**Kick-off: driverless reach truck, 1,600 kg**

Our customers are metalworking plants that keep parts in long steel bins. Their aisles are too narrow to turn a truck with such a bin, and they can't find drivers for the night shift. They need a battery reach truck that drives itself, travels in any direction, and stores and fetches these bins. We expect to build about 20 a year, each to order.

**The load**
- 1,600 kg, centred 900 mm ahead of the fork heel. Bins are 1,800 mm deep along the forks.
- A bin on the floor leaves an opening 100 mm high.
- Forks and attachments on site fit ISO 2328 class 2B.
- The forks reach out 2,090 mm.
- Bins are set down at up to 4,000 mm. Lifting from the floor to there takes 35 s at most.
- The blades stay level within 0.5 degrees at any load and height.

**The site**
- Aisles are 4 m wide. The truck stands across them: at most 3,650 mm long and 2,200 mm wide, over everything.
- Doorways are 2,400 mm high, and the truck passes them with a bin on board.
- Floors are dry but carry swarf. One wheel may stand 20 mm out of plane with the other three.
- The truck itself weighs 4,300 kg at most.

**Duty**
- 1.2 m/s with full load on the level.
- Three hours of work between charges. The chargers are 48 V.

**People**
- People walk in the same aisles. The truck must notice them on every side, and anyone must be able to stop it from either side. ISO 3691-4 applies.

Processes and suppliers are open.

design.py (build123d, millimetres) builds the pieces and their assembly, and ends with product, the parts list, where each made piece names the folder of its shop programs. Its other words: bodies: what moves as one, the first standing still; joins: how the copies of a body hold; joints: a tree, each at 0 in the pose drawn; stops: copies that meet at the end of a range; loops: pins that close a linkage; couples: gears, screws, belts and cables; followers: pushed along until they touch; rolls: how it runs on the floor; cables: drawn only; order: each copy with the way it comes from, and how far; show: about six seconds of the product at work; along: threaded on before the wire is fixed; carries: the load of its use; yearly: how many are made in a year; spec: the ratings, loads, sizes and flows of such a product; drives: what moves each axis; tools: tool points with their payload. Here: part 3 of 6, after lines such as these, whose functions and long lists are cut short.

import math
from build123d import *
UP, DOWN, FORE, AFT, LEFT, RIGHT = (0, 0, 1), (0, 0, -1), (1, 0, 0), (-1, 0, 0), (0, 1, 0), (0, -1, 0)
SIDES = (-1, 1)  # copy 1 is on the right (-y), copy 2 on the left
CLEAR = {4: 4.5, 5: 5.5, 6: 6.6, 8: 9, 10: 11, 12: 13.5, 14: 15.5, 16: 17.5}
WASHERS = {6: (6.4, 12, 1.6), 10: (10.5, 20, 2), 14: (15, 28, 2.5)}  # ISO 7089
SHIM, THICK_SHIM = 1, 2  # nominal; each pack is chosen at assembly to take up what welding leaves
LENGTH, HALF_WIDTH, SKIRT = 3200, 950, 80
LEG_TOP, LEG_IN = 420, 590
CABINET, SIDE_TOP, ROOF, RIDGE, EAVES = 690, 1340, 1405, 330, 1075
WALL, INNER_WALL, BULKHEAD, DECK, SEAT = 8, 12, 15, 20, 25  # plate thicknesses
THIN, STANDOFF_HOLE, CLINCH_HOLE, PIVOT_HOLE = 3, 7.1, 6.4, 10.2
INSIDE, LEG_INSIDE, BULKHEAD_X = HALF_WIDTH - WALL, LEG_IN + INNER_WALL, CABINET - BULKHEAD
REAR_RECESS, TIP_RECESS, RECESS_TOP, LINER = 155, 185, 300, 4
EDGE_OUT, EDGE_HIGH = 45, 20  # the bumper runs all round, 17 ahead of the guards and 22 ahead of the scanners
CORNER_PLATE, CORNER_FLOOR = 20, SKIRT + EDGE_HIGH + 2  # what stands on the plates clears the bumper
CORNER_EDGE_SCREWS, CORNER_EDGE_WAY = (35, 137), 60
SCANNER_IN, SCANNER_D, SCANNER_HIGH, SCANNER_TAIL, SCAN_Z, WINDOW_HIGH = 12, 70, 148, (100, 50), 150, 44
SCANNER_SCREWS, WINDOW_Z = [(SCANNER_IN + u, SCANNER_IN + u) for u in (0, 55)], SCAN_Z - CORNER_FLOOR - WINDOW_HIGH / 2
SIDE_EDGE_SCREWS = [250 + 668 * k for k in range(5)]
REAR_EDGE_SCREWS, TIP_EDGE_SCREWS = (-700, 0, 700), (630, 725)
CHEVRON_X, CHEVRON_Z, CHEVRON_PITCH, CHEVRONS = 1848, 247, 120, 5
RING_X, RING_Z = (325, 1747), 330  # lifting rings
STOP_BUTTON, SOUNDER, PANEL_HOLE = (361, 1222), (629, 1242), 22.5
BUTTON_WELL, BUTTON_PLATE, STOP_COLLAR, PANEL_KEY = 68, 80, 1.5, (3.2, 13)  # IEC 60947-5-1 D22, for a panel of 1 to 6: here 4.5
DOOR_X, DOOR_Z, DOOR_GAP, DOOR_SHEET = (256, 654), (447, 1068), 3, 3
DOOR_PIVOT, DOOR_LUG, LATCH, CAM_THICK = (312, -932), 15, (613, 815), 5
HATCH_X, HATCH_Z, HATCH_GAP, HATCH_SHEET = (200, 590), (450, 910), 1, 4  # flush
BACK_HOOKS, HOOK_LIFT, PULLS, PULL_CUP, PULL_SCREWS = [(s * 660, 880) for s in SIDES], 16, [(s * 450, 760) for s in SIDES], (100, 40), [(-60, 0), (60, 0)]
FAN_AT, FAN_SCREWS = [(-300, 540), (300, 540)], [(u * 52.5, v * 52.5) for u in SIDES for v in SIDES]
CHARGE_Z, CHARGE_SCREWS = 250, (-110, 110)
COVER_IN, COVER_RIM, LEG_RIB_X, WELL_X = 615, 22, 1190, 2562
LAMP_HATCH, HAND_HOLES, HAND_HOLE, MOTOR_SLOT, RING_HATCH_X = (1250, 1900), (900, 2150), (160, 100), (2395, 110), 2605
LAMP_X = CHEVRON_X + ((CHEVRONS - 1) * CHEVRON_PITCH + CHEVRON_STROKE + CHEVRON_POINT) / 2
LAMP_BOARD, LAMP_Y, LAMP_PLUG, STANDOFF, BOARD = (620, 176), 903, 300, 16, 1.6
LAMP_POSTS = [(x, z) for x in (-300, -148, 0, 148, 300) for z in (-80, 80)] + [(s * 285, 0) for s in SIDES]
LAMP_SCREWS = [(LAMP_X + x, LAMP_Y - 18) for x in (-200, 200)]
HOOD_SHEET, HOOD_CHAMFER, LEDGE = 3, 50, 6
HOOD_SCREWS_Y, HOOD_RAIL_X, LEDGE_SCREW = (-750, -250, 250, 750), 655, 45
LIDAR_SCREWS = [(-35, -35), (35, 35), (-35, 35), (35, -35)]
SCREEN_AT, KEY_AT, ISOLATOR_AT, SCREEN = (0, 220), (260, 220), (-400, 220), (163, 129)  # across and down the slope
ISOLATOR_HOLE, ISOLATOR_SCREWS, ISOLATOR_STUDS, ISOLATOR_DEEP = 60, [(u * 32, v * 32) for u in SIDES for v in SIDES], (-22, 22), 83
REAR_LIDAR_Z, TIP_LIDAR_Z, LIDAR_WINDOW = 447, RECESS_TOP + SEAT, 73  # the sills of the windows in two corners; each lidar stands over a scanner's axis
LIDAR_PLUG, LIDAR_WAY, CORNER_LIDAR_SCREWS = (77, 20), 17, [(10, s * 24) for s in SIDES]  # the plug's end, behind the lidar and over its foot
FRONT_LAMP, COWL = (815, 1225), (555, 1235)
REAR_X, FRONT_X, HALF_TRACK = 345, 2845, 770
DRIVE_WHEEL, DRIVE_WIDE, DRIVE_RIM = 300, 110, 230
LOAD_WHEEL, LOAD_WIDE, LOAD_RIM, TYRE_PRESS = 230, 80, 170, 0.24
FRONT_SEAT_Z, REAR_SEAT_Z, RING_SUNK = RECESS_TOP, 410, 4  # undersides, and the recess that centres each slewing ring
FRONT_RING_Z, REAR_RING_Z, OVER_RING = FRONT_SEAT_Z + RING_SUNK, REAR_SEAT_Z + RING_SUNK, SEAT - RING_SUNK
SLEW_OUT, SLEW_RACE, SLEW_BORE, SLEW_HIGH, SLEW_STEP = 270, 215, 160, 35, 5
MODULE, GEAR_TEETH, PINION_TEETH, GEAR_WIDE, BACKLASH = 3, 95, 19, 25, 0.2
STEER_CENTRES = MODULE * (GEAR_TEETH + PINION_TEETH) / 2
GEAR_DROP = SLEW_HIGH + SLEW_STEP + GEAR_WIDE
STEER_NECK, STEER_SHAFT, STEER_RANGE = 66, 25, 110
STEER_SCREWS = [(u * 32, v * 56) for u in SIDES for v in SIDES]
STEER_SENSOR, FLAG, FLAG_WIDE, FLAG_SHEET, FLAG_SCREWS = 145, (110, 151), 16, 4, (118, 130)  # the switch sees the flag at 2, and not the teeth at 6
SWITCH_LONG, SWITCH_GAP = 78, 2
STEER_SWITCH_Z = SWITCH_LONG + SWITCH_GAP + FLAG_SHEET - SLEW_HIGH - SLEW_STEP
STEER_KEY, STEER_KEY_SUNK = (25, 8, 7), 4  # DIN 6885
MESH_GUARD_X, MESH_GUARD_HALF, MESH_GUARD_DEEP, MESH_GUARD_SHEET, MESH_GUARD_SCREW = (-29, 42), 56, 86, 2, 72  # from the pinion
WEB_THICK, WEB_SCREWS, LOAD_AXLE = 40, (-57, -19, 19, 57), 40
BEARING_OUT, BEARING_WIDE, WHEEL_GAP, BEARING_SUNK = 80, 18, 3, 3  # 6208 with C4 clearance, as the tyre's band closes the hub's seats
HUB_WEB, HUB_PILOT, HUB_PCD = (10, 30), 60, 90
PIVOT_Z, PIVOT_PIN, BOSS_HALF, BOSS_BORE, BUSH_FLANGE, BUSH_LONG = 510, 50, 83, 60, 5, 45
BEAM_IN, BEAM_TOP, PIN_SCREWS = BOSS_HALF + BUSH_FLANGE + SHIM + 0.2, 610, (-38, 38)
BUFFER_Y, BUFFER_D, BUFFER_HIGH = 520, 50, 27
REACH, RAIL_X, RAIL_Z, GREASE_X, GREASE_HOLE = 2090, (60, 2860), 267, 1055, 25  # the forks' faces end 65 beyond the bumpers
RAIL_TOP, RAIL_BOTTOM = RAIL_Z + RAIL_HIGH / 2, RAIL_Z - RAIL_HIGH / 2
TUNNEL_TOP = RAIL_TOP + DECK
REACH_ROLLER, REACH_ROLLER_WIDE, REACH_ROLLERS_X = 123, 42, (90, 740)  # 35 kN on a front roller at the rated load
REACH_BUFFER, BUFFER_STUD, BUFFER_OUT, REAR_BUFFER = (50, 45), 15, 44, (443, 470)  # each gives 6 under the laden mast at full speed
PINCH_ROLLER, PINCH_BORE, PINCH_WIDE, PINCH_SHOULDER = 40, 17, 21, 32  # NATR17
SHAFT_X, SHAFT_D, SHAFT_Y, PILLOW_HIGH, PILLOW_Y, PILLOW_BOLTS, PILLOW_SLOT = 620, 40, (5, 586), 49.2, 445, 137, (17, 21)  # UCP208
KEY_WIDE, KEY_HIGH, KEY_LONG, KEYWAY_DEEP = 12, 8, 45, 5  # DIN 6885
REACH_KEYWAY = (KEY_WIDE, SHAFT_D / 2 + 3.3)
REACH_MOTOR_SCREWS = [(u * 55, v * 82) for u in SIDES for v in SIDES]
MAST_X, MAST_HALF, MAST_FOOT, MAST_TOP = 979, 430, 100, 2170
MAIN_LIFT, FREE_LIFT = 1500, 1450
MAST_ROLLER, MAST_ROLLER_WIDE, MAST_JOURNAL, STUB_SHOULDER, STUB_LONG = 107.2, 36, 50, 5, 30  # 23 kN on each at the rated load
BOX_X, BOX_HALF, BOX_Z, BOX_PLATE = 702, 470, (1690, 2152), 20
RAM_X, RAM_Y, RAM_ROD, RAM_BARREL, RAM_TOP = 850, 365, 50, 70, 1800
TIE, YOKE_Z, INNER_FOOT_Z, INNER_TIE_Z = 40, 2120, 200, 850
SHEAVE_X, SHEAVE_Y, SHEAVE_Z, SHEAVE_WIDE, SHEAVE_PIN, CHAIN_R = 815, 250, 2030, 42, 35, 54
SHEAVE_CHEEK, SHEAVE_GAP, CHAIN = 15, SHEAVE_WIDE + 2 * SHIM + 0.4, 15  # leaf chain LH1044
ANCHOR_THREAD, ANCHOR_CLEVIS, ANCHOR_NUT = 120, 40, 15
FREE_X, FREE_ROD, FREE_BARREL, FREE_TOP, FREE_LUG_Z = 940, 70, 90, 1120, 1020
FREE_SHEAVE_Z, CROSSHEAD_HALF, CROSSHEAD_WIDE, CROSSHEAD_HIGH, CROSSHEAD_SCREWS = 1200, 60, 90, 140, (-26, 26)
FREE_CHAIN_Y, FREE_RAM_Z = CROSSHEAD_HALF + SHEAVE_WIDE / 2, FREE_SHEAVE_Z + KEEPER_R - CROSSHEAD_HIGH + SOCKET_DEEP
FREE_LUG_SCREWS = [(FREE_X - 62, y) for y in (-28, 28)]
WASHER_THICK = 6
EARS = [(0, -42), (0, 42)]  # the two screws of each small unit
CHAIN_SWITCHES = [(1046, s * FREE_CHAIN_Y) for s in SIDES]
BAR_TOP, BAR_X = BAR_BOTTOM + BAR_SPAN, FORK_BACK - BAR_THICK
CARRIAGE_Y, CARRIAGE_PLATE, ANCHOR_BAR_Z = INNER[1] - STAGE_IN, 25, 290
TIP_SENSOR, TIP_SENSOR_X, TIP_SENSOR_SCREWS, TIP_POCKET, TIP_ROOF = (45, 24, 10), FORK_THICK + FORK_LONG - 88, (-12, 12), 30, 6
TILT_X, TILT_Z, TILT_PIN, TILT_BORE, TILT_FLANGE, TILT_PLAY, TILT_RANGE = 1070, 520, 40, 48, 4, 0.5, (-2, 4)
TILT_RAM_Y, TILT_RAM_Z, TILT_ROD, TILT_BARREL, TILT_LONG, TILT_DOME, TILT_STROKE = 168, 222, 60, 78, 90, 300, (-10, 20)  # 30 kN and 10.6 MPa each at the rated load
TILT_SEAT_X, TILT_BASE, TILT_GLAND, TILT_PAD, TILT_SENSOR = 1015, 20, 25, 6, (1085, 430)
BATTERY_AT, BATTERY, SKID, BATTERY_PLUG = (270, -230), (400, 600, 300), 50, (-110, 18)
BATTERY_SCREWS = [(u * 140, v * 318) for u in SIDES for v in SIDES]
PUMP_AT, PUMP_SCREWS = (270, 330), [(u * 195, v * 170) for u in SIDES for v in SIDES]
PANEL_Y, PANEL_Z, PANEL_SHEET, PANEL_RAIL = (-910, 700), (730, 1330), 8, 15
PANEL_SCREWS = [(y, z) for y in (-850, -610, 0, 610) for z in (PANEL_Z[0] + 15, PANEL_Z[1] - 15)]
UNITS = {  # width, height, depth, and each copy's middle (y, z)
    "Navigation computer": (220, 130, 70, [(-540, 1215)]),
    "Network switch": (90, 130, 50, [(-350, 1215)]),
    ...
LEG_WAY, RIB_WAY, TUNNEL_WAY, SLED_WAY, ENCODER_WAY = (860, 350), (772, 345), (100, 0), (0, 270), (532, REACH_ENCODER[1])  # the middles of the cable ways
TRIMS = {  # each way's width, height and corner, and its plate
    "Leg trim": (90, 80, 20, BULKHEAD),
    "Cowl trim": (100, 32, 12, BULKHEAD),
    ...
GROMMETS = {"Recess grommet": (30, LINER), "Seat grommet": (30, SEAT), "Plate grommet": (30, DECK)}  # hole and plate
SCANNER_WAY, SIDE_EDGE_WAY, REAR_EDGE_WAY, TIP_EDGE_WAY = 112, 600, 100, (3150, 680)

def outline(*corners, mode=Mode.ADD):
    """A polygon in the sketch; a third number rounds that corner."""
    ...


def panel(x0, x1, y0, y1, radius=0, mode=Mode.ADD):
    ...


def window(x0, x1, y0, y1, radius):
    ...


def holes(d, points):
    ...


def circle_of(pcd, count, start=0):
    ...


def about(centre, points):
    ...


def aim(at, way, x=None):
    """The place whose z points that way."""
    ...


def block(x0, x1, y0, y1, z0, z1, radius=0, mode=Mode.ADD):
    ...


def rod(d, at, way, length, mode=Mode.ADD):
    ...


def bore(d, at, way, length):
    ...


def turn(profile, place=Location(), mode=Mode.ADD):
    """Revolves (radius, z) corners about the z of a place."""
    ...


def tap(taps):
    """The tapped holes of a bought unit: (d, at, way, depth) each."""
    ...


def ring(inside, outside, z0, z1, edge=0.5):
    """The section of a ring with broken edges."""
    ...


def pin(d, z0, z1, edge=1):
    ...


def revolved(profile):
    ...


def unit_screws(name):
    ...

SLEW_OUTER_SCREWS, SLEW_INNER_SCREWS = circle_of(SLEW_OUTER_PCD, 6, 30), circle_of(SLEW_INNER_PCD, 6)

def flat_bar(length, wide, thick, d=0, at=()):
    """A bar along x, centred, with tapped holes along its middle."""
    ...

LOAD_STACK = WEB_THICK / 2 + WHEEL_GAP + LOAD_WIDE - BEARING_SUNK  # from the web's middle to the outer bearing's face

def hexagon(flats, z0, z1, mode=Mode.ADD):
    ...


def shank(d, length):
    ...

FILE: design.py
def make_button_screw(d, length):
    head, key = {4: (7.6, 2.5), 5: (9.5, 3), 6: (10.5, 4)}[d]
    with BuildPart() as screw:
        turn([*shank(d, length), (d / 2, 0), (head / 2, 0), (head / 2, 0.08 * d), (0.42 * d, 0.55 * d, d / 2), (0, 0.55 * d)])
        hexagon(key, 0.22 * d, d, Mode.SUBTRACT)
    return screw.part


def make_countersunk_screw(d, length):
    with BuildPart() as screw:
        turn([*shank(d, length), (d / 2, -0.62 * d), (1.12 * d, 0), (0, 0)])
        hexagon({4: 2.5, 5: 3, 6: 4}[d], -0.44 * d, 0, Mode.SUBTRACT)
    return screw.part


def make_tapping_screw():
    """3.5 x 22, with a pan head."""
    with BuildPart() as screw:
        turn([*shank(3.5, 22), (1.75, 0), (3.3, 0), (3.3, 2.9, 1.2), (0, 2.9)])
        with BuildSketch(Plane.XY.offset(1)):
            Rectangle(3.8, 0.8)
            Rectangle(0.8, 3.8)
        extrude(amount=2, mode=Mode.SUBTRACT)
    return screw.part


def make_set_screw():
    with BuildPart() as screw:
        turn([*shank(8, 10), (4, 0), (0, 0)])
        hexagon(4, -4, 0, Mode.SUBTRACT)
    return screw.part


def make_shoulder_screw(shoulder):
    """ISO 7379, 10 across; its origin is the shoulder's end."""
    with BuildPart() as screw:
        turn([*shank(8, 13), (4, 0), (4.99, 0), (4.99, shoulder), (8, shoulder), (8, shoulder + 6.4), (7.4, shoulder + 7), (0, shoulder + 7)])
        hexagon(5, shoulder + 3, shoulder + 7, Mode.SUBTRACT)
    return screw.part


def make_nut(d):
    flats, high = {5: (8, 4.7), 12: (17, 4), 16: (24, 14.8), 22: (30, 6)}[d]
    with BuildPart() as nut:
        hexagon(flats, 0, high)
        bore(d, (0, 0, 0), UP, high)
    return nut.part


def make_pivot_nut():
    with BuildPart() as nut:
        hexagon(13, 0, 6.8)
        turn([(0, 6.8), (6.1, 6.8), (5.2, 9.2), (0, 9.2)])
        bore(8, (0, 0, 0), UP, 9.2)
    return nut.part


def make_clinch_nut():
    return revolved([(2.5, -0.9), (CLINCH_HOLE / 2, -0.9), (CLINCH_HOLE / 2, 0), (4.35, 0), (4.35, 2), (2.5, 2)])


def make_washer(d):
    return revolved(ring(*WASHERS[d][:2], 0, WASHERS[d][2], 0.1))


def make_shim_ring(inside, outside):
    """DIN 988."""
    return revolved(ring(inside + 0.1, outside, 0, SHIM, 0.1))


def flanged_bush(shaft, seat, rim, flange, long):
    a, b = shaft / 2 + 0.04, seat / 2 + 0.025
    return revolved([(a + 0.5, -flange), (rim / 2, -flange), (rim / 2, 0), (b, 0), (b, long - 1), (b - 1, long), (a + 0.5, long), (a, long - 0.5), (a, 0.5 - flange)])


def make_axle_bush():
    return flanged_bush(PIVOT_PIN, BOSS_BORE, 75, BUSH_FLANGE, BUSH_LONG)


def make_tilt_bush():
    return flanged_bush(TILT_PIN, TILT_BORE, 58, TILT_FLANGE, CARRIAGE_PLATE - 1)


def make_standoff():
    return revolved(ring(4, STANDOFF_HOLE, 0, STANDOFF, 0.1))


def make_reach_key():
    """DIN 6885 A, along x, lying on z = 0."""
    with BuildPart() as feather:
        with BuildSketch():
            SlotOverall(KEY_LONG - 0.04, KEY_WIDE - 0.02)
        extrude(amount=KEY_HIGH)
    return feather.part


def make_steering_key():
    """DIN 6885 B."""
    long, wide, high = STEER_KEY
    return flat_bar(long - 0.04, wide - 0.02, high)


def make_wheel_bearing_inner():
    return revolved(ring(LOAD_AXLE, 54, 0, BEARING_WIDE))


def make_wheel_bearing_outer():
    return revolved(ring(54.1, BEARING_OUT, 0, BEARING_WIDE))


def make_load_tyre():
    return revolved([(LOAD_RIM / 2, 0), (LOAD_WHEEL / 2, 0, 5), (LOAD_WHEEL / 2, LOAD_WIDE, 5), (LOAD_RIM / 2, LOAD_WIDE)])


def make_drive_tyre():
    w = DRIVE_WIDE / 2
    return revolved([(DRIVE_RIM / 2, -w), (DRIVE_WHEEL / 2, -w, 8), (DRIVE_WHEEL / 2, w, 8), (DRIVE_RIM / 2, w)])


def make_mast_roller():
    return revolved([(MAST_JOURNAL / 2, 0), (MAST_ROLLER / 2, 0, 1.5), (MAST_ROLLER / 2, MAST_ROLLER_WIDE, 1.5), (MAST_JOURNAL / 2, MAST_ROLLER_WIDE)])

def make_reach_roller():
    return revolved([(30, 0), (REACH_ROLLER / 2, 0, 1.5), (REACH_ROLLER / 2, REACH_ROLLER_WIDE, 1.5), (30, REACH_ROLLER_WIDE)])


def make_pinch_roller():
    a, b, w = PINCH_BORE / 2, PINCH_ROLLER / 2, PINCH_WIDE
    return revolved([(a, 0), (15, 0), (15, 0.5), (b, 0.5, 1), (b, w - 0.5, 1), (15, w - 0.5), (15, w), (a, w)])


def make_sheave_inner():
    return revolved(ring(SHEAVE_PIN, 52, -SHEAVE_WIDE / 2, SHEAVE_WIDE / 2))


def make_sheave():
    w, tread = SHEAVE_WIDE / 2 - 1, CHAIN_R - CHAIN / 2 - 0.5
    return revolved([(26.05, -w), (55, -w), (55, 5 - w), (tread, 6 - w), (tread, w - 6), (55, w - 5), (55, w), (26.05, w)])


def make_chain_anchor():
    """Its origin is where the thread ends, under the clevis."""
    with BuildPart() as anchor:
        turn([*shank(16, ANCHOR_THREAD), (8, 0), (0, 0)])
        block(-10, 10, -12, 12, 0, ANCHOR_CLEVIS, 2)
        for y in (-6, 6):
            block(-10, 10, y - 2, y + 2, 14, ANCHOR_CLEVIS, mode=Mode.SUBTRACT)
        rod(6, (0, -12, 28), LEFT, 24)
    return anchor.part


def make_axle_buffer():
    return revolved([*shank(10, 16), (5, 0), (BUFFER_D / 2, 0), (BUFFER_D / 2, BUFFER_HIGH), (0, BUFFER_HIGH)])


def make_reach_buffer():
    r, high = REACH_BUFFER[0] / 2, REACH_BUFFER[1]
    return revolved([*shank(10, BUFFER_STUD), (5, 0), (r, 0), (r, high, 3), (0, high)])


def make_grease_plug():
    """DIN 910."""
    with BuildPart() as plug:
        turn([*shank(20, 14), (10, 0), (12.5, 0), (12.5, 4), (0, 4)])
        hexagon(19, 4, 12)
    return plug.part


def make_flush_pull():
    """Its lip is on the -y side."""
    a, b = (size / 2 for size in PULL_CUP)
    with BuildPart() as pull:
        block(-a, a, -b, b, -24, 0, 6)
        block(2 - a, a - 2, 2 - b, b - 2, -22, 0, 4, Mode.SUBTRACT)
        with BuildSketch():
            RectangleRounded(2 * a + 40, 2 * b + 16, 8)
            window(2 - a, a - 2, 10 - b, b - 2, 4)
            holes(CLEAR[5], PULL_SCREWS)
        extrude(amount=2)
    return pull.part


def make_lifting_ring():
    """Its bolt points to -z, and its bail hangs toward -y."""
    with BuildPart() as hoist:
        turn([*shank(20, 24), (10, 0), (29, 0), (29, 6), (24, 8), (24, 26), (15, 26), (15, 36, 2), (0, 36)])
        hexagon(17, 24, 36, Mode.SUBTRACT)
        with Locations((0, -50, 16)):
            Torus(30, 7, major_angle=180, rotation=(0, 0, 180), align=None)
        for s in SIDES:
            rod(14, (s * 30, -50, 16), LEFT, 50)
        rod(18, (-39, 0, 16), FORE, 78)
    return hoist.part


# Bought drives

SLEW_TAPS = [(10, (x, y, 0), DOWN, 25) for x, y in SLEW_OUTER_SCREWS]
GEARBOX_TOP = REAR_RING_Z - GEAR_DROP
GEARBOX_TAPS = [(10, (x, y, GEARBOX_TOP), DOWN, 22) for x, y in SLEW_INNER_SCREWS]
OUTPUT_TAPS = [(12, (x, y, HUB_WEB[1]), UP, 24) for x, y in circle_of(HUB_PCD, 5)]
STEER_TIP = -OVER_RING - GEAR_DROP - 0.5  # from the reducer's foot
STEER_KEY_Z = STEER_TIP + 1 + STEER_KEY[0] / 2
STEER_TAPS = [(8, (0, 0, STEER_TIP), UP, 19)]
PILLOW_SCREW = 24
PILLOW_TAPS = [(8, (26.5, 0, PILLOW_SCREW), AFT, 7)]
RAM_FOOT, FREE_FOOT = MAST_FOOT + BOX_PLATE, INNER_FOOT_Z + TIE
BARREL_TAPS = [(16, (0, 0, 0), UP, 26)]
RAM_TAPS = [(16, (0, 0, 0), DOWN, 30)]
FREE_BARREL_TAPS = BARREL_TAPS + [(8, (x - FREE_X, y, INNER_TIE_Z + BOX_PLATE - FREE_FOOT), UP, 15) for x, y in FREE_LUG_SCREWS]
FREE_RAM_TAPS = [(8, (x, 0, 0), DOWN, 24) for x in CROSSHEAD_SCREWS]
TILT_BARREL_TAPS = [(12, (0, 0, 0), UP, 16)]


def make_slewing_ring_outer():
    with BuildPart() as race:
        turn(ring(SLEW_RACE, SLEW_OUT, -SLEW_HIGH, 0, 1))
        tap(SLEW_TAPS)
    return race.part


def make_slewing_ring_inner():
    with BuildPart() as race:
        turn(ring(SLEW_BORE, SLEW_RACE - 0.1, -SLEW_HIGH - SLEW_STEP, -SLEW_STEP, 1))
        for x, y in SLEW_INNER_SCREWS:
            bore(CLEAR[10], (x, y, 0), DOWN, SLEW_HIGH + SLEW_STEP)
            bore(18, (x, y, -SLEW_STEP), DOWN, 11)
    return race.part


def make_drive_gearbox():
    """Its origin is on the floor under the steering axis."""
    axle, neck = DRIVE_WHEEL / 2, SLEW_BORE / 2 - 0.03
    with BuildPart() as case:
        with BuildSketch(Plane.YZ.offset(DRIVE_WIDE / 2 + 7)):
            outline((-72, axle - 75, 60), (72, axle - 75, 60), (55, GEARBOX_TOP - 10), (-55, GEARBOX_TOP - 10))
        extrude(amount=60)
        turn([(0, DRIVE_WHEEL + 8), (125, DRIVE_WHEEL + 8), (134, DRIVE_WHEEL + 17), (134, GEARBOX_TOP), (neck, GEARBOX_TOP), (neck, REAR_RING_Z + 38), (neck - 2, REAR_RING_Z + 40), (0, REAR_RING_Z + 40)])
        rod(110, (DRIVE_WIDE / 2 + 60, 0, axle), FORE, 16)
        for y, z in circle_of(92, 6):
            rod(12, (DRIVE_WIDE / 2 + 76, y, axle + z), FORE, 6)
        bore(HUB_PILOT + 0.1, (DRIVE_WIDE / 2, 0, axle), FORE, 60.1)
        tap(GEARBOX_TAPS)
    return case.part


def make_traction_motor():
    with BuildPart() as motor:
        turn([(0, 0), (78, 0), (78, 16), (66, 16), (66, 185), (74, 185), (74, 198), (68, 198), (68, 245), (38, 245), (38, 285, 6), (0, 285)])  # stator, brake, encoder
        with BuildSketch(Plane.XY.offset(16)):
            with PolarLocations(69, 18):
                Rectangle(10, 5)
        extrude(amount=169)
        block(-16, 16, -16, 16, 285, 300, 4)
    return motor.part


def make_drive_output():
    far, w = HUB_WEB[1], DRIVE_WIDE / 2
    with BuildPart() as shaft:
        turn([(0, far - 10), (HUB_PILOT / 2 - 1, far - 10), (HUB_PILOT / 2 - 0.02, far - 9), (HUB_PILOT / 2 - 0.02, far), (60, far), (60, w + 6.9), (HUB_PILOT / 2, w + 6.9), (HUB_PILOT / 2, w + 60), (0, w + 60)])
        tap(OUTPUT_TAPS)
    return shaft.part


def servo(plane, flange, long):
    """A servo motor with brake and encoder cap, along the z of a plane."""
    for size, corner, start, length in ((flange, 6, 0, 12), (flange - 2, 16, 12, long - 42), (flange - 12, 16, long - 30, 30)):
        with BuildSketch(plane.offset(start)) as section:
            RectangleRounded(size, size, corner)
        extrude(section.sketch, length)


STEER_MOTOR, STEER_AXIS = (75, 175), 43  # where the motor starts, and its length; its height


def make_steering_gearmotor():
    """Its output points down through the seat, and its motor along +x."""
    neck = OVER_RING + SLEW_HIGH + 1
    with BuildPart() as case:
        block(-42, 42, -67, 67, 0, 12, 8)
        block(-42, 42, -44, 44, 0, 84, 10)
        rod(76, (30, 0, STEER_AXIS), FORE, STEER_MOTOR[0] - 30)
        servo(Plane((STEER_MOTOR[0], 0, STEER_AXIS), x_dir=LEFT, z_dir=FORE), 80, STEER_MOTOR[1])
        rod(26, (sum(STEER_MOTOR), 0, STEER_AXIS), FORE, 14)
        turn(pin(STEER_NECK - 0.06, -neck, 1))
        bore(30.1, (0, 0, -neck), UP, neck - 0.9)
        for x, y in about((0, 0), STEER_SCREWS):
            bore(CLEAR[8], (x, y, 0), UP, 12)
    return case.part


def make_steering_output():
    r, collar = STEER_SHAFT / 2 - 0.01, -OVER_RING - SLEW_HIGH - SLEW_STEP + 1.5
    with BuildPart() as shaft:
        turn([(0, STEER_TIP), (r - 0.5, STEER_TIP), (r, STEER_TIP + 0.5), (r, collar), (15, collar), (15, -1), (0, -1)])
        with BuildSketch(Plane((r - STEER_KEY_SUNK, 0, STEER_KEY_Z), x_dir=UP, z_dir=FORE)):
            Rectangle(*STEER_KEY[:2])
        extrude(amount=STEER_KEY_SUNK, mode=Mode.SUBTRACT)
        tap(STEER_TAPS)
    return shaft.part


REACH_HUB = 70


def make_reach_gearmotor():
    """Its origin is in the hollow shaft, which lies along y; it hangs under the deck."""
    with BuildPart() as case:
        with BuildSketch(Plane.XZ):
            panel(-85, 75, -62, PILLOW_HIGH, 18)
        extrude(amount=REACH_HUB - 4, both=True)
        block(-70, 70, -96, 96, PILLOW_HIGH - 14, PILLOW_HIGH, 10)
        rod(100, (-80, 0, -8), AFT, 45)
        servo(Plane((-125, 0, -8), x_dir=LEFT, z_dir=AFT), 110, 220)
        rod(28, (-280, 0, 40), UP, 22)
        bore(62.1, (0, -REACH_HUB, 0), LEFT, 2 * REACH_HUB)
        bore(84.1, (0, -20.1, 0), LEFT, 40.2)
        for x, y in REACH_MOTOR_SCREWS:
            bore(CLEAR[10], (x, y, PILLOW_HIGH), DOWN, 14)
    return case.part


def make_reach_output():
    with BuildPart() as sleeve:
        rod(62, (0, -REACH_HUB, 0), LEFT, 2 * REACH_HUB)
        rod(84, (0, -20, 0), LEFT, 40)
        bore(SHAFT_D + 0.02, (0, -REACH_HUB, 0), LEFT, 2 * REACH_HUB)
        block(-KEY_WIDE / 2, KEY_WIDE / 2, -REACH_HUB, REACH_HUB, 0, REACH_KEYWAY[1], mode=Mode.SUBTRACT)
    return sleeve.part


def make_pillow_block():
    """UCP208, foot up."""
    with BuildPart() as housing:
        block(-92, 92, -27, 27, PILLOW_HIGH - 18, PILLOW_HIGH, 8)
        block(-48, 48, -17, 17, 0, PILLOW_HIGH)
        rod(98, (0, -17, 0), LEFT, 34)
        bore(53.1, (0, -27, 0), LEFT, 54)
        with BuildSketch(Plane.XY.offset(PILLOW_HIGH)):
            with GridLocations(PILLOW_BOLTS, 0, 2, 1):
                SlotOverall(*PILLOW_SLOT[::-1])
        extrude(amount=-18, mode=Mode.SUBTRACT)
    return housing.part


def make_pillow_ring():
    with BuildPart() as race:
        turn(ring(SHAFT_D, 53, -19, 30.2))
        tap(PILLOW_TAPS)
    return race.part


def barrel(outside, ram, long, base=40, gland=40):
    r = ram / 2
    turn([(0, 0), (outside / 2, 0), (outside / 2, long - 2), (outside / 2 - 2, long), (r + 0.05, long), (r + 0.05, long - gland), (r + 3, long - gland), (r + 3, base), (0, base)])


def ram(d, long, barrel_long, stroke, taps):
    """Its origin is its top. Its guide collar meets the barrel's gland at the end of the stroke."""
    collar = barrel_long - 80 - stroke - long
    with BuildPart() as plunger:
        turn([(0, -long), (d / 2 + 2.95, -long), (d / 2 + 2.95, collar), (d / 2, collar), (d / 2, -1), (d / 2 - 1, 0), (0, 0)])
        tap(taps)
    return plunger.part


def make_main_barrel():
    with BuildPart() as tube:
        barrel(RAM_BARREL, RAM_ROD, RAM_TOP - RAM_FOOT)
        tap(BARREL_TAPS)
    return tube.part


def make_main_ram():
    return ram(RAM_ROD, YOKE_Z - RAM_FOOT - 40, RAM_TOP - RAM_FOOT, MAIN_LIFT, RAM_TAPS)


def make_free_barrel():
    lug, steady = FREE_LUG_Z - FREE_FOOT, INNER_TIE_Z + BOX_PLATE - FREE_FOOT
    with BuildPart() as tube:
        block(-76, -34, -100, 100, lug, lug + 30, 10)
        block(-74, -36, -40, 40, steady, steady + 15, 6)
        bore(FREE_BARREL - 2, (0, 0, 0), UP, FREE_TOP)
        barrel(FREE_BARREL, FREE_ROD, FREE_TOP - FREE_FOOT)
        for s in SIDES:
            bore(CLEAR[16], (-CHAIN_R, s * FREE_CHAIN_Y, lug), UP, 30)
        tap(FREE_BARREL_TAPS)
    return tube.part


def make_free_ram():
    return ram(FREE_ROD, FREE_RAM_Z - FREE_FOOT - 40, FREE_TOP - FREE_FOOT, FREE_LIFT / 2, FREE_RAM_TAPS)


def make_tilt_barrel():
    with BuildPart() as tube:
        barrel(TILT_BARREL, TILT_ROD, TILT_LONG, TILT_BASE, TILT_GLAND)
        tap(TILT_BARREL_TAPS)
    return tube.part


def make_tilt_ram():
    """Its origin is the crown of its domed nose."""
    r, long = TILT_ROD / 2, BAR_X - TILT_PAD + TILT_STROKE[0] - TILT_SEAT_X - TILT_BASE
    collar = TILT_LONG - TILT_BASE - TILT_GLAND - TILT_STROKE[1] + TILT_STROKE[0] - long
    with BuildPart() as plunger:
        turn([(0, -long), (r + 2.95, -long), (r + 2.95, collar), (r, collar), (r, 1), (0, 1)])
        with Locations((0, 0, -TILT_DOME)):
            Sphere(TILT_DOME, rotation=(90, 0, 0), mode=Mode.INTERSECT)
    return plunger.part


# Bought electrics and hydraulics

SCANNER_TAPS = [(5, (math.hypot(x - SCANNER_IN, y - SCANNER_IN), 0, 0), UP, 10) for x, y in SCANNER_SCREWS]
LIDAR_TAPS = [(6, (x, y, 0), UP, 12) for x, y in LIDAR_SCREWS]
CORNER_LIDAR_TAPS = [(4, (x, y, 0), UP, 8) for x, y in CORNER_LIDAR_SCREWS]
ISOLATOR_TAPS = [(5, (x, y, -HOOD_SHEET), DOWN, 10) for x, y in ISOLATOR_SCREWS]
TIP_SENSOR_TAPS = [(4, (x, 0, 0), DOWN, 8) for x in TIP_SENSOR_SCREWS]
FAN_TAPS = [(4, (x, y, 0), UP, 12) for x, y in FAN_SCREWS]
CAM_BACK = -10.1 - CAM_THICK
LATCH_TAPS = [(6, (0, 0, CAM_BACK + 0.2), UP, 12)]
PLUG, STOP_DEEP = 14, 60


def make_corner_scanner():
    """It stands head down; its spine and plug lie along +x, in the sector that it doesn't scan."""
    r, long, half, brow = SCANNER_D / 2, SCANNER_TAIL[0], SCANNER_TAIL[1] / 2, WINDOW_Z + WINDOW_HIGH
    with BuildPart() as scanner:
        turn([(0, 0), (r, 0), (r, SCANNER_HIGH, 8), (0, SCANNER_HIGH)])
        block(0, long, -half, half, 0, SCANNER_HIGH - 10, 6)
        block(-r, r + 2, -r, r, WINDOW_Z, brow, mode=Mode.SUBTRACT)
        rod(16, (long, 0, WINDOW_Z), FORE, 10)
        tap(SCANNER_TAPS)
    return scanner.part


def make_scanner_window():
    return revolved([(0, 0), (26, 0), (SCANNER_D / 2 - 1, WINDOW_HIGH), (0, WINDOW_HIGH)])


def make_corner_lidar():
    with BuildPart() as lidar:
        block(-32, 32, -32, 32, 0, 38, 8)
        turn([(0, 38), (24, 38), (24, 62, 22), (0, 62)])
        rod(15, (-32, 0, LIDAR_PLUG[1]), AFT, LIDAR_PLUG[0] - 32)  # its M12 plug
        tap(CORNER_LIDAR_TAPS)
    return lidar.part


def make_navigation_laser():
    with BuildPart() as laser:
        block(-56, 56, -56, 56, 0, 70, 16)
        turn([(0, 70), (50, 70), (42, 85), (48, 128), (62, 130), (62, 155, 8), (0, 155)])
        block(-100, -50, -14, 14, 22, 58, 6)
        tap(LIDAR_TAPS)
    return laser.part


def barrel_22(*head):
    """A device for a 22 mm panel hole: its head stands on z = 0."""
    turn([(0, -30), (10.5, -30), (11, -29.5), (11, 0), *head])


def panel_device(*head):
    with BuildPart() as device:
        barrel_22(*head)
    return device.part


def make_panel_nut():
    return make_nut(22)


def make_switch_nut():
    return make_nut(12)


def make_stop_button():
    """Its contacts and its M12 plug lie in line behind the thread, and pass through hole and nut."""
    with BuildPart() as button:
        turn([(0, -STOP_DEEP), (7.5, -STOP_DEEP), (7.5, -38), (10, -38), (10, -17), (11, -16), (11, 0), (15, 0), (15, 8), (11, 8), (11, 16), (20, 16), (20, 28, 8), (0, 28)])
        block(0, PANEL_KEY[1] - 0.4, 0.2 - PANEL_KEY[0] / 2, PANEL_KEY[0] / 2 - 0.2, -4, 0)
    return button.part


def make_stop_collar():
    with BuildPart() as collar:
        turn(ring(PANEL_HOLE, 62, 0, STOP_COLLAR, 0.2))
        block(0, PANEL_KEY[1], -PANEL_KEY[0] / 2, PANEL_KEY[0] / 2, 0, STOP_COLLAR, mode=Mode.SUBTRACT)
    return collar.part


def make_sounder():
    return panel_device((33, 0), (33, 8, 3), (26, 8), (26, 5), (12, 5), (12, 8), (0, 8))


def make_beacon():
    return panel_device((35, 0), (35, 35), (31, 37), (31, 118, 14), (0, 118))


def make_puck_antenna():
    return panel_device((68, 0), (66, 33, 10), (0, 33))


def make_post_antenna():
    with BuildPart() as antenna:
        barrel_22((22, 0), (22, 30), (14, 40), (14, 175, 6), (0, 175))
        rod(16, (0, 0, 158), (1, 0, 0.15), 115)
    return antenna.part


def make_whip_antenna():
    with BuildPart() as antenna:
        barrel_22((16, 0), (16, 20, 5), (0, 20))
        rod(10, (0, 0, 11), FORE, 160)
    return antenna.part


def make_cable_gland():
    with BuildPart() as gland:
        barrel_22((14, 0), (14, 14, 4), (0, 14))
        bore(10, (0, 0, -30), UP, 44)
    return gland.part


def make_grommet(name):
    hole, plate = GROMMETS[name]
    r = hole / 2
    return revolved([(r - 3, -3), (r + 2, -3), (r + 2, 0), (r, 0), (r, plate), (r + 2, plate), (r + 2, plate + 3), (r - 3, plate + 3)])


def make_trim(name):
    """A rubber channel that lines a cable way; the plate lies from z = 0 up."""
    wide, high, radius, plate = TRIMS[name]
    with BuildPart() as trim:
        for grow, z0, z1, mode in ((4, -2, 0, Mode.ADD), (0, 0, plate, Mode.ADD), (4, plate, plate + 2, Mode.ADD), (-2, -2, plate + 2, Mode.SUBTRACT)):
            block(-wide / 2 - grow, wide / 2 + grow, -high / 2 - grow, high / 2 + grow, z0, z1, radius + grow, mode)
    return trim.part


def make_key_switch():
    with BuildPart() as switch:
        barrel_22((15, 0), (14, 7), (0, 7))
        block(-11, 11, -1.5, 1.5, 7, 20)
    return switch.part


def make_isolator():
    """Its body lies behind the hood, whose face is z = 0. Its two M10 studs wear insulating boots, with a wall between them."""
    back = 28 - ISOLATOR_DEEP
    with BuildPart() as switch:
        block(-42, 42, -42, 42, back, -HOOD_SHEET, 8)
        turn(pin(ISOLATOR_HOLE - 2, -HOOD_SHEET - 2, 8, 1.5))
        block(-26, 26, -7, 7, 8, 22, 5)
        block(-2, 2, -30, 30, -ISOLATOR_DEEP, back)
        for x in ISOLATOR_STUDS:
            turn([(0, -ISOLATOR_DEEP), (10, -ISOLATOR_DEEP), (15, back - 16), (15, back), (0, back)], Pos(x, 0))
        tap(ISOLATOR_TAPS)
    return switch.part


def flat_device(wide, high, thick):
    with BuildPart() as device:
        barrel_22((0, 0))
        block(-wide / 2, wide / 2, -high / 2, high / 2, 0, thick, 8)
        block(12 - wide / 2, wide / 2 - 12, 12 - high / 2, high / 2 - 12, thick - 1, thick, 3, Mode.SUBTRACT)
    return device.part


def make_touch_screen():
    return flat_device(*SCREEN, 17)


def make_work_lamp():
    return flat_device(150, 110, 10)


def make_latch_body():
    with BuildPart() as body:
        turn([(0, -10), (11, -10), (11, 0), (0, 0)])
        block(-16, 16, -102, 18, 0, 5, 8)
        bore(12.1, (0, 0, -10), UP, 15)
    return body.part


def make_latch_handle():
    with BuildPart() as handle:
        block(-10, 10, -80, 12, 5.1, 13, 6)
        rod(12, (0, 0, -10.1), UP, 16)
        block(-4, 4, -4, 4, CAM_BACK + 0.2, -10.1)
        tap(LATCH_TAPS)
    return handle.part


def edge_section(plane, face=0):
    """The bumper's section, whose back lies on y = face."""
    with BuildSketch(plane) as section:
        outline((-EDGE_HIGH / 2, face), (EDGE_HIGH / 2, face), (EDGE_HIGH / 2, face + EDGE_OUT, 4), (-EDGE_HIGH / 2, face + EDGE_OUT, 4))
    return section.sketch


def edge_screw(at, way):
    bore(CLEAR[5], at, way, EDGE_OUT)
    bore(10, Vector(at) + Vector(way) * 5, way, EDGE_OUT)


def safety_edge(x0, x1, screws):
    with BuildPart() as edge:
        extrude(edge_section(Plane.YZ.offset(x0)), x1 - x0)
        for x in screws:
            edge_screw((x, 0, 0), UP)
    return edge.part


def corner_edge(size):
    """Lies round a corner plate."""
    centre = (SCANNER_IN, SCANNER_IN, 0)
    with BuildPart() as edge:
        along_x, along_y = (edge_section(Plane(centre, x_dir=up, z_dir=way), SCANNER_IN) for up, way in ((UP, FORE), (DOWN, LEFT)))
        revolve(along_y, Axis(centre, UP), 90)
        for section, way in ((along_x, FORE), (along_y, LEFT)):
            extrude(section, size - SCANNER_IN, dir=way)
        for u in CORNER_EDGE_SCREWS:
            edge_screw((u, 0, 0), RIGHT)
            edge_screw((0, u, 0), AFT)
    return edge.part


def make_rear_corner_edge():
    return corner_edge(REAR_RECESS)


def make_tip_corner_edge():
    return corner_edge(TIP_RECESS)


def make_side_edge():
    return safety_edge(REAR_RECESS + 1, LENGTH - TIP_RECESS - 1, SIDE_EDGE_SCREWS)


def make_rear_edge():
    return safety_edge(REAR_RECESS + 1 - HALF_WIDTH, HALF_WIDTH - REAR_RECESS - 1, REAR_EDGE_SCREWS)


def make_tip_edge():
    return safety_edge(LEG_IN, HALF_WIDTH - TIP_RECESS - 1, TIP_EDGE_SCREWS)


def make_charging_plate():
    with BuildPart() as plate:
        block(-125, 125, -40, 40, 0, 12, 8)
        block(-65, 65, -16, 16, -25, 0, 8)
        for s in SIDES:
            block(s * 50 - 40, s * 50 + 40, -28, 28, 12, 15, 4)
        for x in CHARGE_SCREWS:
            bore(CLEAR[6], (x, 0, 0), UP, 12)
    return plate.part


def make_fan():
    with BuildPart() as fan:
        block(-60, 60, -60, 60, 0, 38, 6)
        bore(114, (0, 0, 0), UP, 38)
        rod(48, (0, 0, 4), UP, 34)
        with BuildSketch(Plane.XY.offset(32)):
            with PolarLocations(40, 7):
                Rectangle(38, 10)
        extrude(amount=6)
        for d in range(24, 120, 16):  # finger guard
            turn(ring(d - 2, d + 2, 40, 42, 0.4))
        for way in (FORE, LEFT):
            rod(3, Vector(0, 0, 39.2) - Vector(way) * 59.5, way, 119)
        tap(FAN_TAPS)
    return fan.part


def make_proximity_switch():
    return revolved([*shank(12, SWITCH_LONG), (6, 0), (0, 0)])


def make_unit(name):
    """A boxed unit on a base with two ears, and its plug on the front."""
    wide, high, deep = UNITS[name][:3]
    with BuildPart() as unit:
        block(-wide / 2, wide / 2, -high / 2 - 14, high / 2 + 14, 0, 3, 4)
        block(-wide / 2, wide / 2, -high / 2, high / 2, 3, deep, 5)
        for k in range(4):
            block(10 - wide / 2, wide / 2 - 10, 8 + 10 * k, 13 + 10 * k, deep - 4, deep, mode=Mode.SUBTRACT)
        block(6 - wide / 2, wide / 2 - 6, -45, -15, deep, deep + PLUG, 3)
        for x, y in unit_screws(name):
            bore(CLEAR[5], (x, y, 0), UP, 3)
    return unit.part


def eared_box(long, high, nose=None):
    """A small unit between two ears, with a lens or a wire's outlet at nose."""
    with BuildPart() as unit:
        block(-long / 2, long / 2, -50, 50, 0, 4, 5)
        block(-long / 2, long / 2, -33, 33, 4, high, 5)
        if nose:
            rod(*nose, 8)
        for x, y in EARS:
            bore(CLEAR[5], (x, y, 0), UP, 4)
    return unit.part


def make_reach_encoder():
    return eared_box(60, 64, (12, (30, 0, 36), FORE))


def make_lift_encoder():
    return eared_box(60, 64, (12, (0, 0, 64), UP))


def make_fork_camera():
    return eared_box(44, 55, (26, (22, 0, 32), FORE))


def make_load_sensor():
    return eared_box(30, 40, (16, (15, 0, 24), FORE))


def make_fork_module():
    return eared_box(44, 55, (18, (0, 0, 55), UP))


def make_tilt_sensor():
    return eared_box(30, 26)


def make_chain_switch():
    """A spring holds its roller against the chain, and pushes it on when that goes slack."""
    nose = FREE_X + CHAIN_R + CHAIN / 2 + 8 - CHAIN_SWITCHES[0][0]
    with BuildPart() as switch:
        add(eared_box(30, 108))
        rod(12, (0, 0, 96), AFT, -nose)
        rod(16, (nose, -10, 96), LEFT, 20)
    return switch.part


def make_tip_sensor():
    """Hangs under z = 0, and looks along +x."""
    long, wide, high = TIP_SENSOR
    with BuildPart() as sensor:
        block(-long / 2, long / 2, -wide / 2, wide / 2, -high, 0, 2)
        for s in SIDES:
            rod(7, (long / 2, s * 5, -high / 2), FORE, 1)
        tap(TIP_SENSOR_TAPS)
    return sensor.part


def make_valve_block():
    return eared_box(60, 70, (22, (-4, 0, 70), UP))


def make_junction_box():
    return eared_box(60, 70, (18, (-4, 0, 70), UP))


def make_battery():
    """Stands on three skids, between which a stacker's forks go in from behind."""
    a, b, top = BATTERY[0] / 2, BATTERY[1] / 2, SKID + BATTERY[2]
    with BuildPart() as pack:
        for y in (20 - b, 0, b - 20):
            block(8 - a, a - 8, y - 20, y + 20, 0, SKID)
        block(-a, a, -b, b, SKID, top - 20, 8)
        block(-a - 3, a + 3, -b - 3, b + 3, top - 20, top, 10)
        for x, y in BATTERY_SCREWS:
            block(x - 25, x + 25, *sorted(math.copysign(edge, y) for edge in (b, abs(y) + 11)), 0, 6)
            bore(CLEAR[8], (x, y, 0), UP, 6)
        block(10 - a, BATTERY_PLUG[0], -35, 35, top, top + 2 * BATTERY_PLUG[1], 4)
    return pack.part


def make_power_unit():
    """Tank, valve block, filter, and an upright motor on its gear pump."""
    with BuildPart() as unit:
        block(-210, 210, -195, 195, 0, 6, 10)
        block(-175, 0, -190, 190, 6, 310, 20)
        rod(50, (-90, 110, 310), UP, 30)
        rod(70, (-90, -90, 310), UP, 45)
        block(0, 175, -130, 150, 6, 110, 6)
        turn([(0, 110), (55, 110), (55, 150), (85, 150), (85, 375, 12), (0, 375)], Pos(90, -40))
        rod(40, (50, 105, 110), UP, 60)
        rod(24, (130, 110, 110), UP, 20)
        for x, y in PUMP_SCREWS:
            bore(CLEAR[8], (x, y, 0), UP, 6)
    return unit.part


# Where each copy stands, what it is joined to, and the order of assembly
# Cap screws are of class 12.9 and the others of 10.9; all but those of covers and hatch are set with thread locker

PLACES, BODIES, JOINS, STEPS, SCREWS = {}, {"frame": []}, [], [[]], {}
NAME = {-1: "right", 1: "left"}


def place(piece, body, *spots):
    """Stands copies of a piece on a body, and gives their names."""
    names = [f"{piece}-{len(PLACES.get(piece, [])) + k + 1}" for k in range(len(spots))]
    PLACES.setdefault(piece, []).extend(spots)
    BODIES.setdefault(body, []).extend(names)
    return names


def put(copies, way=None, travel=100, path=None):
    STEPS[-1].append({"put": copies, **({"path": path} if path else {"from": list(way), "travel": travel} if way else {})})
    return copies


def fit(piece, body, spot, way=None, travel=100, path=None, **joins):
    """Places one copy, puts it in from that way, and joins it: weld=[copies], press=[copies], glue=[copies]."""
    (name,) = put(place(piece, body, spot), way, travel, path)
    JOINS.extend([name, other, kind] for kind, others in joins.items() for other in others)
    return name


def screws(kind, d, length, body, points, way, frame=Location(), travel=10, washer=False):
    """Drives screws in from that way; points are on the face that they clamp."""
    SCREWS[piece := f"{kind} screw M{d}x{length}"] = (kind, d, length)
    spots = [frame * aim(p, way) for p in points]
    if washer:
        put(place(f"Washer M{d}", body, *spots), Plane(spots[0]).z_dir, 10)
        spots = [at * Pos(0, 0, WASHERS[d][2]) for at in spots]
    return put(place(piece, body, *spots), Plane(spots[0]).z_dir, length + travel)


def clinch(sheet, points, way, frame=Location()):
    """Presses nuts into the far face of a thin sheet."""
    for point in points:
        fit("Clinch nut", "frame", frame * aim(point, way), way, 8, press=[sheet])


def line_way(piece, body, *spots):
    """Lines cable ways with grommets or trim."""
    for at in spots:
        fit(piece, body, at, heading(at, UP), 30)


def begin_group():
    STEPS.append([])


def end_group(name):
    steps = STEPS.pop()
    STEPS[-1].append({"group": name, "steps": steps})
    return ["@" + name]


def side(s, y, thick):
    """For a plate drawn in x and z that reaches from y outward on side s."""
    return Pos(0, y + thick if s > 0 else -y, 0) * Rot(90, 0, 0)


def across(x, s=1, thick=0):
    """For a plate drawn in y and z; on the right it is turned round."""
    return Pos(x + thick * (s < 0), 0, 0) * Rot(0, 0, 180 * (s < 0)) * Location(Plane.YZ)


def flat(z, s=1, thick=0):
    """For a plate drawn in plan; on the right it is turned over."""
    return Pos(0, 0, z + thick * (s < 0)) * Rot(180 * (s < 0), 0, 0)


def at_z(points, z):
    return [(x, y, z) for x, y in points]


def spot(frame, *point):
    return tuple((frame * Pos(*point)).position)


def heading(frame, way):
    return tuple(Vector(spot(frame, *way)) - frame.position)


# The frame is welded from the inside out, then painted.
leg_wall = dict(zip(SIDES, put(place("Leg wall", "frame", *[side(s, LEG_IN, INNER_WALL) for s in SIDES]))))
rail = {s: fit("Reach rail", "frame", aim((RAIL_X[0], s * LEG_IN, RAIL_Z), FORE, (0, 0, -s)), (0, -s, 0), weld=[leg_wall[s]]) for s in SIDES}
tunnel = fit("Tunnel roof", "frame", flat(RAIL_TOP), UP, weld=[*rail.values(), *leg_wall.values()])
for x in (REAR_X - BEAM_IN - DECK, REAR_X + BEAM_IN):
    fit("Pivot beam", "frame", across(x, -1, DECK), UP, weld=[tunnel])
bulkhead = fit("Bulkhead", "frame", across(BULKHEAD_X), UP, 400, weld=[tunnel, *leg_wall.values()])
rear_wall = fit("Rear wall", "frame", across(0), AFT, weld=[tunnel, *leg_wall.values()])
CORNERS = {(end, s): Pos(end * LENGTH, s * HALF_WIDTH) * Rot(0, 0, angle) for end, s, angle in ((0, -1, 0), (0, 1, -90), (1, -1, 90), (1, 1, 180))}
wall, seat, corner = {}, {}, {}
for s in SIDES:
    out = (0, s, 0)
    floor = fit("Leg floor", "frame", flat(SKIRT, s, WALL), out, 400, weld=[leg_wall[s], bulkhead])
    rib = fit("Leg rib", "frame", across(LEG_RIB_X, s, WALL), UP, 400, weld=[leg_wall[s], floor])
    well = fit("Well wall", "frame", across(WELL_X, s, WALL), UP, 400, weld=[leg_wall[s], floor])
    seat[s] = fit(f"Wheel seat {NAME[s]}", "frame", flat(FRONT_SEAT_Z), UP, 200, weld=[leg_wall[s], well])
    wall[s] = fit(f"Side wall {NAME[s]}", "frame", Pos(0, s * HALF_WIDTH) * Rot(90, 0, 0), out, 400, weld=[bulkhead, rear_wall, floor, seat[s], leg_wall[s]])
    liners = [fit(piece, "frame", CORNERS[end, s] * Pos(0, 0, SKIRT), DOWN, 250, weld=[wall[s], other]) for end, piece, other in ((0, "Rear liner", rear_wall), (1, "Tip liner", seat[s]))]
    fit("Recess roof", "frame", CORNERS[0, s] * Pos(0, 0, RECESS_TOP), UP, 800, weld=[wall[s], liners[0]])
    for end, piece in enumerate(("Rear corner plate", "Tip corner plate")):
        corner[end, s] = fit(piece, "frame", CORNERS[end, s] * Pos(0, 0, CORNER_FLOOR - CORNER_PLATE), DOWN, weld=[liners[end]])
    for x in RING_X:
        fit("Ring boss", "frame", aim((x, s * HALF_WIDTH, RING_Z), (0, -s, 0)), (0, -s, 0), 40, weld=[wall[s]])
    for x, z in [STOP_BUTTON, SOUNDER] if s < 0 else [STOP_BUTTON]:
        fit("Button plate", "frame", aim((x, s * INSIDE, z), (0, -s, 0)), (0, -s, 0), 40, weld=[wall[s]])
    fit("Leg top", "frame", flat(LEG_TOP - WALL, s, WALL), UP, weld=[wall[s], leg_wall[s], bulkhead])
fit("Hatch frame", "frame", side(1, HALF_WIDTH - HATCH_SHEET - WALL, WALL), RIGHT, weld=[wall[1]])
DOOR_ENDS = ((DOOR_Z[0] + DOOR_GAP, 1, 0.2), (DOOR_Z[1] - DOOR_GAP, -1, 1.5))  # each edge, the way to the middle, and its play
for z, inward, play in DOOR_ENDS:
    fit("Door lug", "frame", Pos(*DOOR_PIVOT, z - DOOR_LUG / 2 - inward * (DOOR_LUG / 2 + play)), LEFT, weld=[wall[-1]])
door_stop = fit("Door stop", "frame", aim((DOOR_X[1] - 8, -INSIDE, 950), RIGHT), AFT, 30, weld=[wall[-1]])
fit("Door strike", "frame", aim((DOOR_X[1] + 9, -INSIDE, LATCH[1]), LEFT), LEFT, 30, weld=[wall[-1]])
for z in sorted({z for y, z in PANEL_SCREWS}):
    fit("Panel rail", "frame", aim((BULKHEAD_X, sum(PANEL_Y) / 2, z), AFT), AFT, weld=[bulkhead])
fit("Hood rail", "frame", aim((HOOD_RAIL_X, 0, ROOF - HOOD_SHEET - 10), UP, LEFT), AFT, weld=[bulkhead])

fit("Hood ledge", "frame", Rot(90, 0, 0), FORE, weld=[rear_wall])
fit("Hose cowl", "frame", Pos(CABINET, COWL[0], COWL[1] + 28) * Rot(90, 0, 0), FORE, weld=[bulkhead])
CORNER_LIDARS = []
for piece, end, s, sill in (("Rear lidar bracket", 0, -1, REAR_LIDAR_Z), ("Lidar bracket", 1, 1, TIP_LIDAR_Z)):
    frame = CORNERS[end, s] * Pos(SCANNER_IN, SCANNER_IN, sill) * Rot(0, 0, 225)
    fit(piece, "frame", frame, heading(frame, FORE), 150, weld=[wall[s]])
    CORNER_LIDARS.append(frame * Pos(0, 0, THIN))
line_way("Recess grommet", "frame", *[CORNERS[0, s] * Pos(SCANNER_WAY, SCANNER_WAY, RECESS_TOP) for s in SIDES])
line_way("Seat grommet", "frame", *[Pos(x, s * y, FRONT_SEAT_Z) for s in SIDES for x, y in ((LENGTH - SCANNER_WAY, HALF_WIDTH - SCANNER_WAY), TIP_EDGE_WAY)])
line_way("Plate grommet", "frame", Pos(*ENCODER_WAY, RAIL_TOP))
line_way("Tunnel trim", "frame", Pos(*TUNNEL_WAY, RAIL_TOP))
line_way("Cowl trim", "frame", aim((CABINET, *COWL), AFT))
line_way("Leg trim", "frame", *[aim((CABINET, s * LEG_WAY[0], LEG_WAY[1]), AFT) for s in SIDES])
line_way("Rib trim", "frame", *[aim((LEG_RIB_X, s * RIB_WAY[0], RIB_WAY[1]), FORE) for s in SIDES])

# Chevron lamps, through the openings in the legs


def board_on_posts(piece, frame, posts, carrier):
    """frame: the far face of the sheet that carries the standoffs."""
    for name in put(place("Standoff", "frame", *[frame * Pos(x, y) for x, y in posts]), heading(frame, DOWN), 25):
        JOINS.append([name, carrier, "press"])
    fit(piece, "frame", frame * Pos(0, 0, STANDOFF), heading(frame, UP), 30)
    screws("Button", 4, 8, "frame", at_z(posts, STANDOFF + BOARD), UP, frame)


LAMP_FRAME = {s: aim((LAMP_X, s * LAMP_Y, CHEVRON_Z), (0, s, 0), (-s, 0, 0)) for s in SIDES}
TO_LAMP_HATCH = [[sum(LAMP_HATCH) / 2 - LAMP_X, 0, 0], [0, 0, 350]]
for s in SIDES:
    diffuser = fit("Diffuser", "frame", aim((LAMP_X, s * INSIDE, CHEVRON_Z), (0, -s, 0)), path=[[0, -s * 240, 0], *TO_LAMP_HATCH], glue=[wall[s]])
    for k in range(CHEVRONS):
        fit("Chevron lens", "frame", Pos(CHEVRON_X + k * CHEVRON_PITCH, 0, CHEVRON_Z) * side(s, INSIDE, WALL), (0, s, 0), 20, glue=[diffuser])
    begin_group()
    carrier = fit("Lamp carrier", "frame", LAMP_FRAME[s])
    clinch(carrier, [(x, s * y, LEG_TOP - WALL - THIN) for x, y in LAMP_SCREWS], DOWN)
    board_on_posts("Lamp board", LAMP_FRAME[s], LAMP_POSTS, carrier)
    put(end_group(f"{NAME[s]} lamp"), path=[[0, -s * 200, 0], *TO_LAMP_HATCH])
    screws("Button", 5, 16, "frame", [(x, s * y, LEG_TOP) for x, y in LAMP_SCREWS], UP)

# Rocking axle
buffers = put(place("Axle buffer", "frame", *[Pos(REAR_X, s * BUFFER_Y, TUNNEL_TOP) for s in SIDES]), UP, 30)
begin_group()
axle = fit("Axle plate", "axle", Pos(REAR_X, 0, REAR_SEAT_Z))
webs = [fit("Axle web", "axle", Pos(0, 0, PIVOT_Z) * across(x), UP, weld=[axle]) for x in (REAR_X - 65, REAR_X + 65 - DECK)]
boss = fit("Axle boss", "axle", aim((REAR_X, 0, PIVOT_Z), FORE), FORE, 200, weld=webs)
for s in SIDES:
    fit("Axle bush", "axle", aim((REAR_X + s * BOSS_HALF, 0, PIVOT_Z), (-s, 0, 0)), (s, 0, 0), 60, press=[boss])
put(end_group("rocking axle"), UP, 1100)
put(place("Axle shim", "frame", *[aim((REAR_X + s * BEAM_IN, 0, PIVOT_Z), (-s, 0, 0)) for s in SIDES]), UP, 150)
pin_x = REAR_X - BEAM_IN - DECK
fit("Axle pin", "frame", aim((pin_x, 0, PIVOT_Z), FORE), AFT, 300)
screws("Cap", 8, 25, "frame", [(pin_x - 10, y, PIVOT_Z) for y in PIN_SCREWS], AFT)

STEERS, WHEELS = {}, {}


def slewing_ring(at, gear_at, carrier, swivel, length):
    fit("Steering flag", swivel, gear_at * Pos(0, 0, GEAR_WIDE), UP, 20)
    screws("Countersunk", 4, 12, swivel, [(-r, 0, GEAR_WIDE + FLAG_SHEET) for r in FLAG_SCREWS], UP, gear_at)
    put(place("Slewing ring outer", carrier, at) + place("Slewing ring inner", swivel, at), UP, 400)
    screws("Cap", 10, length, swivel, at_z(SLEW_INNER_SCREWS, -SLEW_STEP - 11), UP, at)


def steering_drive(name, at, carrier, way, motor_turn, ring_gear):
    """Bolts a wheel unit into the recess of its seat, and drops the gearmotor's pinion into mesh."""
    screws("Cap", 10, 40, carrier, at_z(SLEW_OUTER_SCREWS, OVER_RING), UP, at, 100)
    centre, body = at * Pos(way * STEER_CENTRES, 0, OVER_RING), name + " pinion"
    foot, shaft = centre * Rot(0, 0, motor_turn), centre * Rot(0, 0, 90 - 90 * way)
    begin_group()
    by = put(place("Steering gearmotor", carrier, foot) + place("Steering output", body, shaft))
    fit("Steering key", body, shaft * aim((STEER_SHAFT / 2 - 0.01 - STEER_KEY_SUNK, 0, STEER_KEY_Z), FORE, UP), (way, 0, 0), 20)
    pinion = fit("Steering pinion", body, shaft * Pos(0, 0, STEER_TIP - 1), DOWN, 40)
    fit("Pinion washer", body, shaft * Pos(0, 0, STEER_TIP - 5), DOWN, 20)
    screws("Cap", 8, 20, body, [(0, 0, STEER_TIP - 5)], DOWN, shaft)
    put(end_group(name + " gearmotor"), UP, 220)
    screws("Cap", 8, 30, carrier, at_z(STEER_SCREWS, 12), UP, foot)
    fit("Mesh guard", carrier, shaft * Pos(0, 0, -SEAT - MESH_GUARD_DEEP), path=[[way * 15, 0, 0], [0, 0, -350]])
    screws("Cap", 6, 12, carrier, [(0, v * MESH_GUARD_SCREW, -SEAT - MESH_GUARD_SHEET) for v in SIDES], DOWN, shaft)
    fit("Proximity switch", carrier, at * Pos(-way * STEER_SENSOR, 0, STEER_SWITCH_Z), UP, 62)
    fit("Switch nut", carrier, at * Pos(-way * STEER_SENSOR, 0, OVER_RING), path=[[0, 0, 30], [way * 20, 0, 0], [0, 0, 100]])
    STEERS[name] = dict(at=tuple(at.position), carrier=carrier, pinion_at=tuple(foot.position), by=by, mesh=[pinion, ring_gear], plug=spot(foot, sum(STEER_MOTOR) + PLUG, 0, STEER_AXIS))


for s in SIDES:
    name, at = f"rear {NAME[s]}", Pos(REAR_X, s * HALF_TRACK, REAR_RING_Z)
    swivel, wheel, hub_at = name + " swivel", name + " wheel", aim((REAR_X, s * HALF_TRACK, DRIVE_WHEEL / 2), FORE)
    begin_group()
    case, motor, output = put(place("Drive gearbox", swivel, at * Pos(0, 0, -REAR_RING_Z)) + place("Traction motor", swivel, at * Pos(0, 0, 40)) + place("Drive output", wheel, hub_at))
    begin_group()
    tyre = fit("Drive tyre", wheel, hub_at, AFT, 130, press=[fit("Drive wheel hub", wheel, hub_at)])
    put(end_group(wheel), AFT, 220)
    screws("Cap", 12, 40, wheel, at_z(circle_of(HUB_PCD, 5), HUB_WEB[0]), DOWN, hub_at)
    ring_gear = fit("Rear steering gear", swivel, gear_at := at * Pos(0, 0, -GEAR_DROP), UP, 450)
    slewing_ring(at, gear_at, "axle", swivel, 65)
    put(end_group(name + " unit"), DOWN, 700)
    steering_drive(name, at, "axle", 1, -90 * s, ring_gear)
    WHEELS[wheel] = dict(on=swivel, at=tuple(hub_at.position), tyre=tyre, by=[case, output])

for s in SIDES:
    name, at = f"front {NAME[s]}", Pos(FRONT_X, s * HALF_TRACK, FRONT_RING_Z)
    swivel, centre = name + " swivel", Pos(FRONT_X, s * HALF_TRACK, LOAD_WHEEL / 2)
    begin_group()
    web = fit("Swivel web", swivel, centre * across(-WEB_THICK / 2))
    ring_gear = fit("Front steering gear", swivel, gear_at := at * Pos(0, 0, -GEAR_DROP) * Rot(0, 0, 180), UP)
    screws("Cap", 12, 50, swivel, [(0, y, 5 - SLEW_HIGH - SLEW_STEP) for y in WEB_SCREWS], UP, at)
    slewing_ring(at, gear_at, "frame", swivel, 40)
    shaft = fit("Wheel axle", swivel, centre * aim((0.5 - LOAD_STACK, 0, 0), FORE), FORE, 250)
    for u, twin in zip(SIDES, ("aft", "fore")):
        wheel, out = f"{name} {twin} wheel", (u, 0, 0)
        along = centre * aim((u * (WEB_THICK / 2 + WHEEL_GAP), 0, 0), out)
        fit("Short spacer", swivel, along * Pos(0, 0, -WHEEL_GAP), out)
        begin_group()
        hub = fit("Load wheel hub", wheel, along)
        tyre = fit("Load tyre", wheel, along, out, press=[hub])
        for z, way in ((BEARING_SUNK, (-u, 0, 0)), (LOAD_WIDE - BEARING_SUNK - BEARING_WIDE, out)):
            if way == out:
                fit("Long spacer", swivel, along * Pos(0, 0, BEARING_SUNK + BEARING_WIDE), out)
            outer, inner = put(place("Wheel bearing outer", wheel, along * Pos(0, 0, z)) + place("Wheel bearing inner", swivel, along * Pos(0, 0, z)), way, 40)
            JOINS.append([outer, hub, "press"])
        put(end_group(wheel), out, 150)
        fit("End washer", swivel, along * Pos(0, 0, LOAD_WIDE - BEARING_SUNK), out, 30)
        screws("Cap", 12, 25, swivel, [(0, 0, LOAD_WIDE - BEARING_SUNK + WASHER_THICK)], UP, along)
        WHEELS[wheel] = dict(on=swivel, at=tuple(along.position), tyre=tyre)
    put(end_group(name + " unit"), DOWN, 300)
    steering_drive(name, at, "frame", -1, 180, ring_gear)
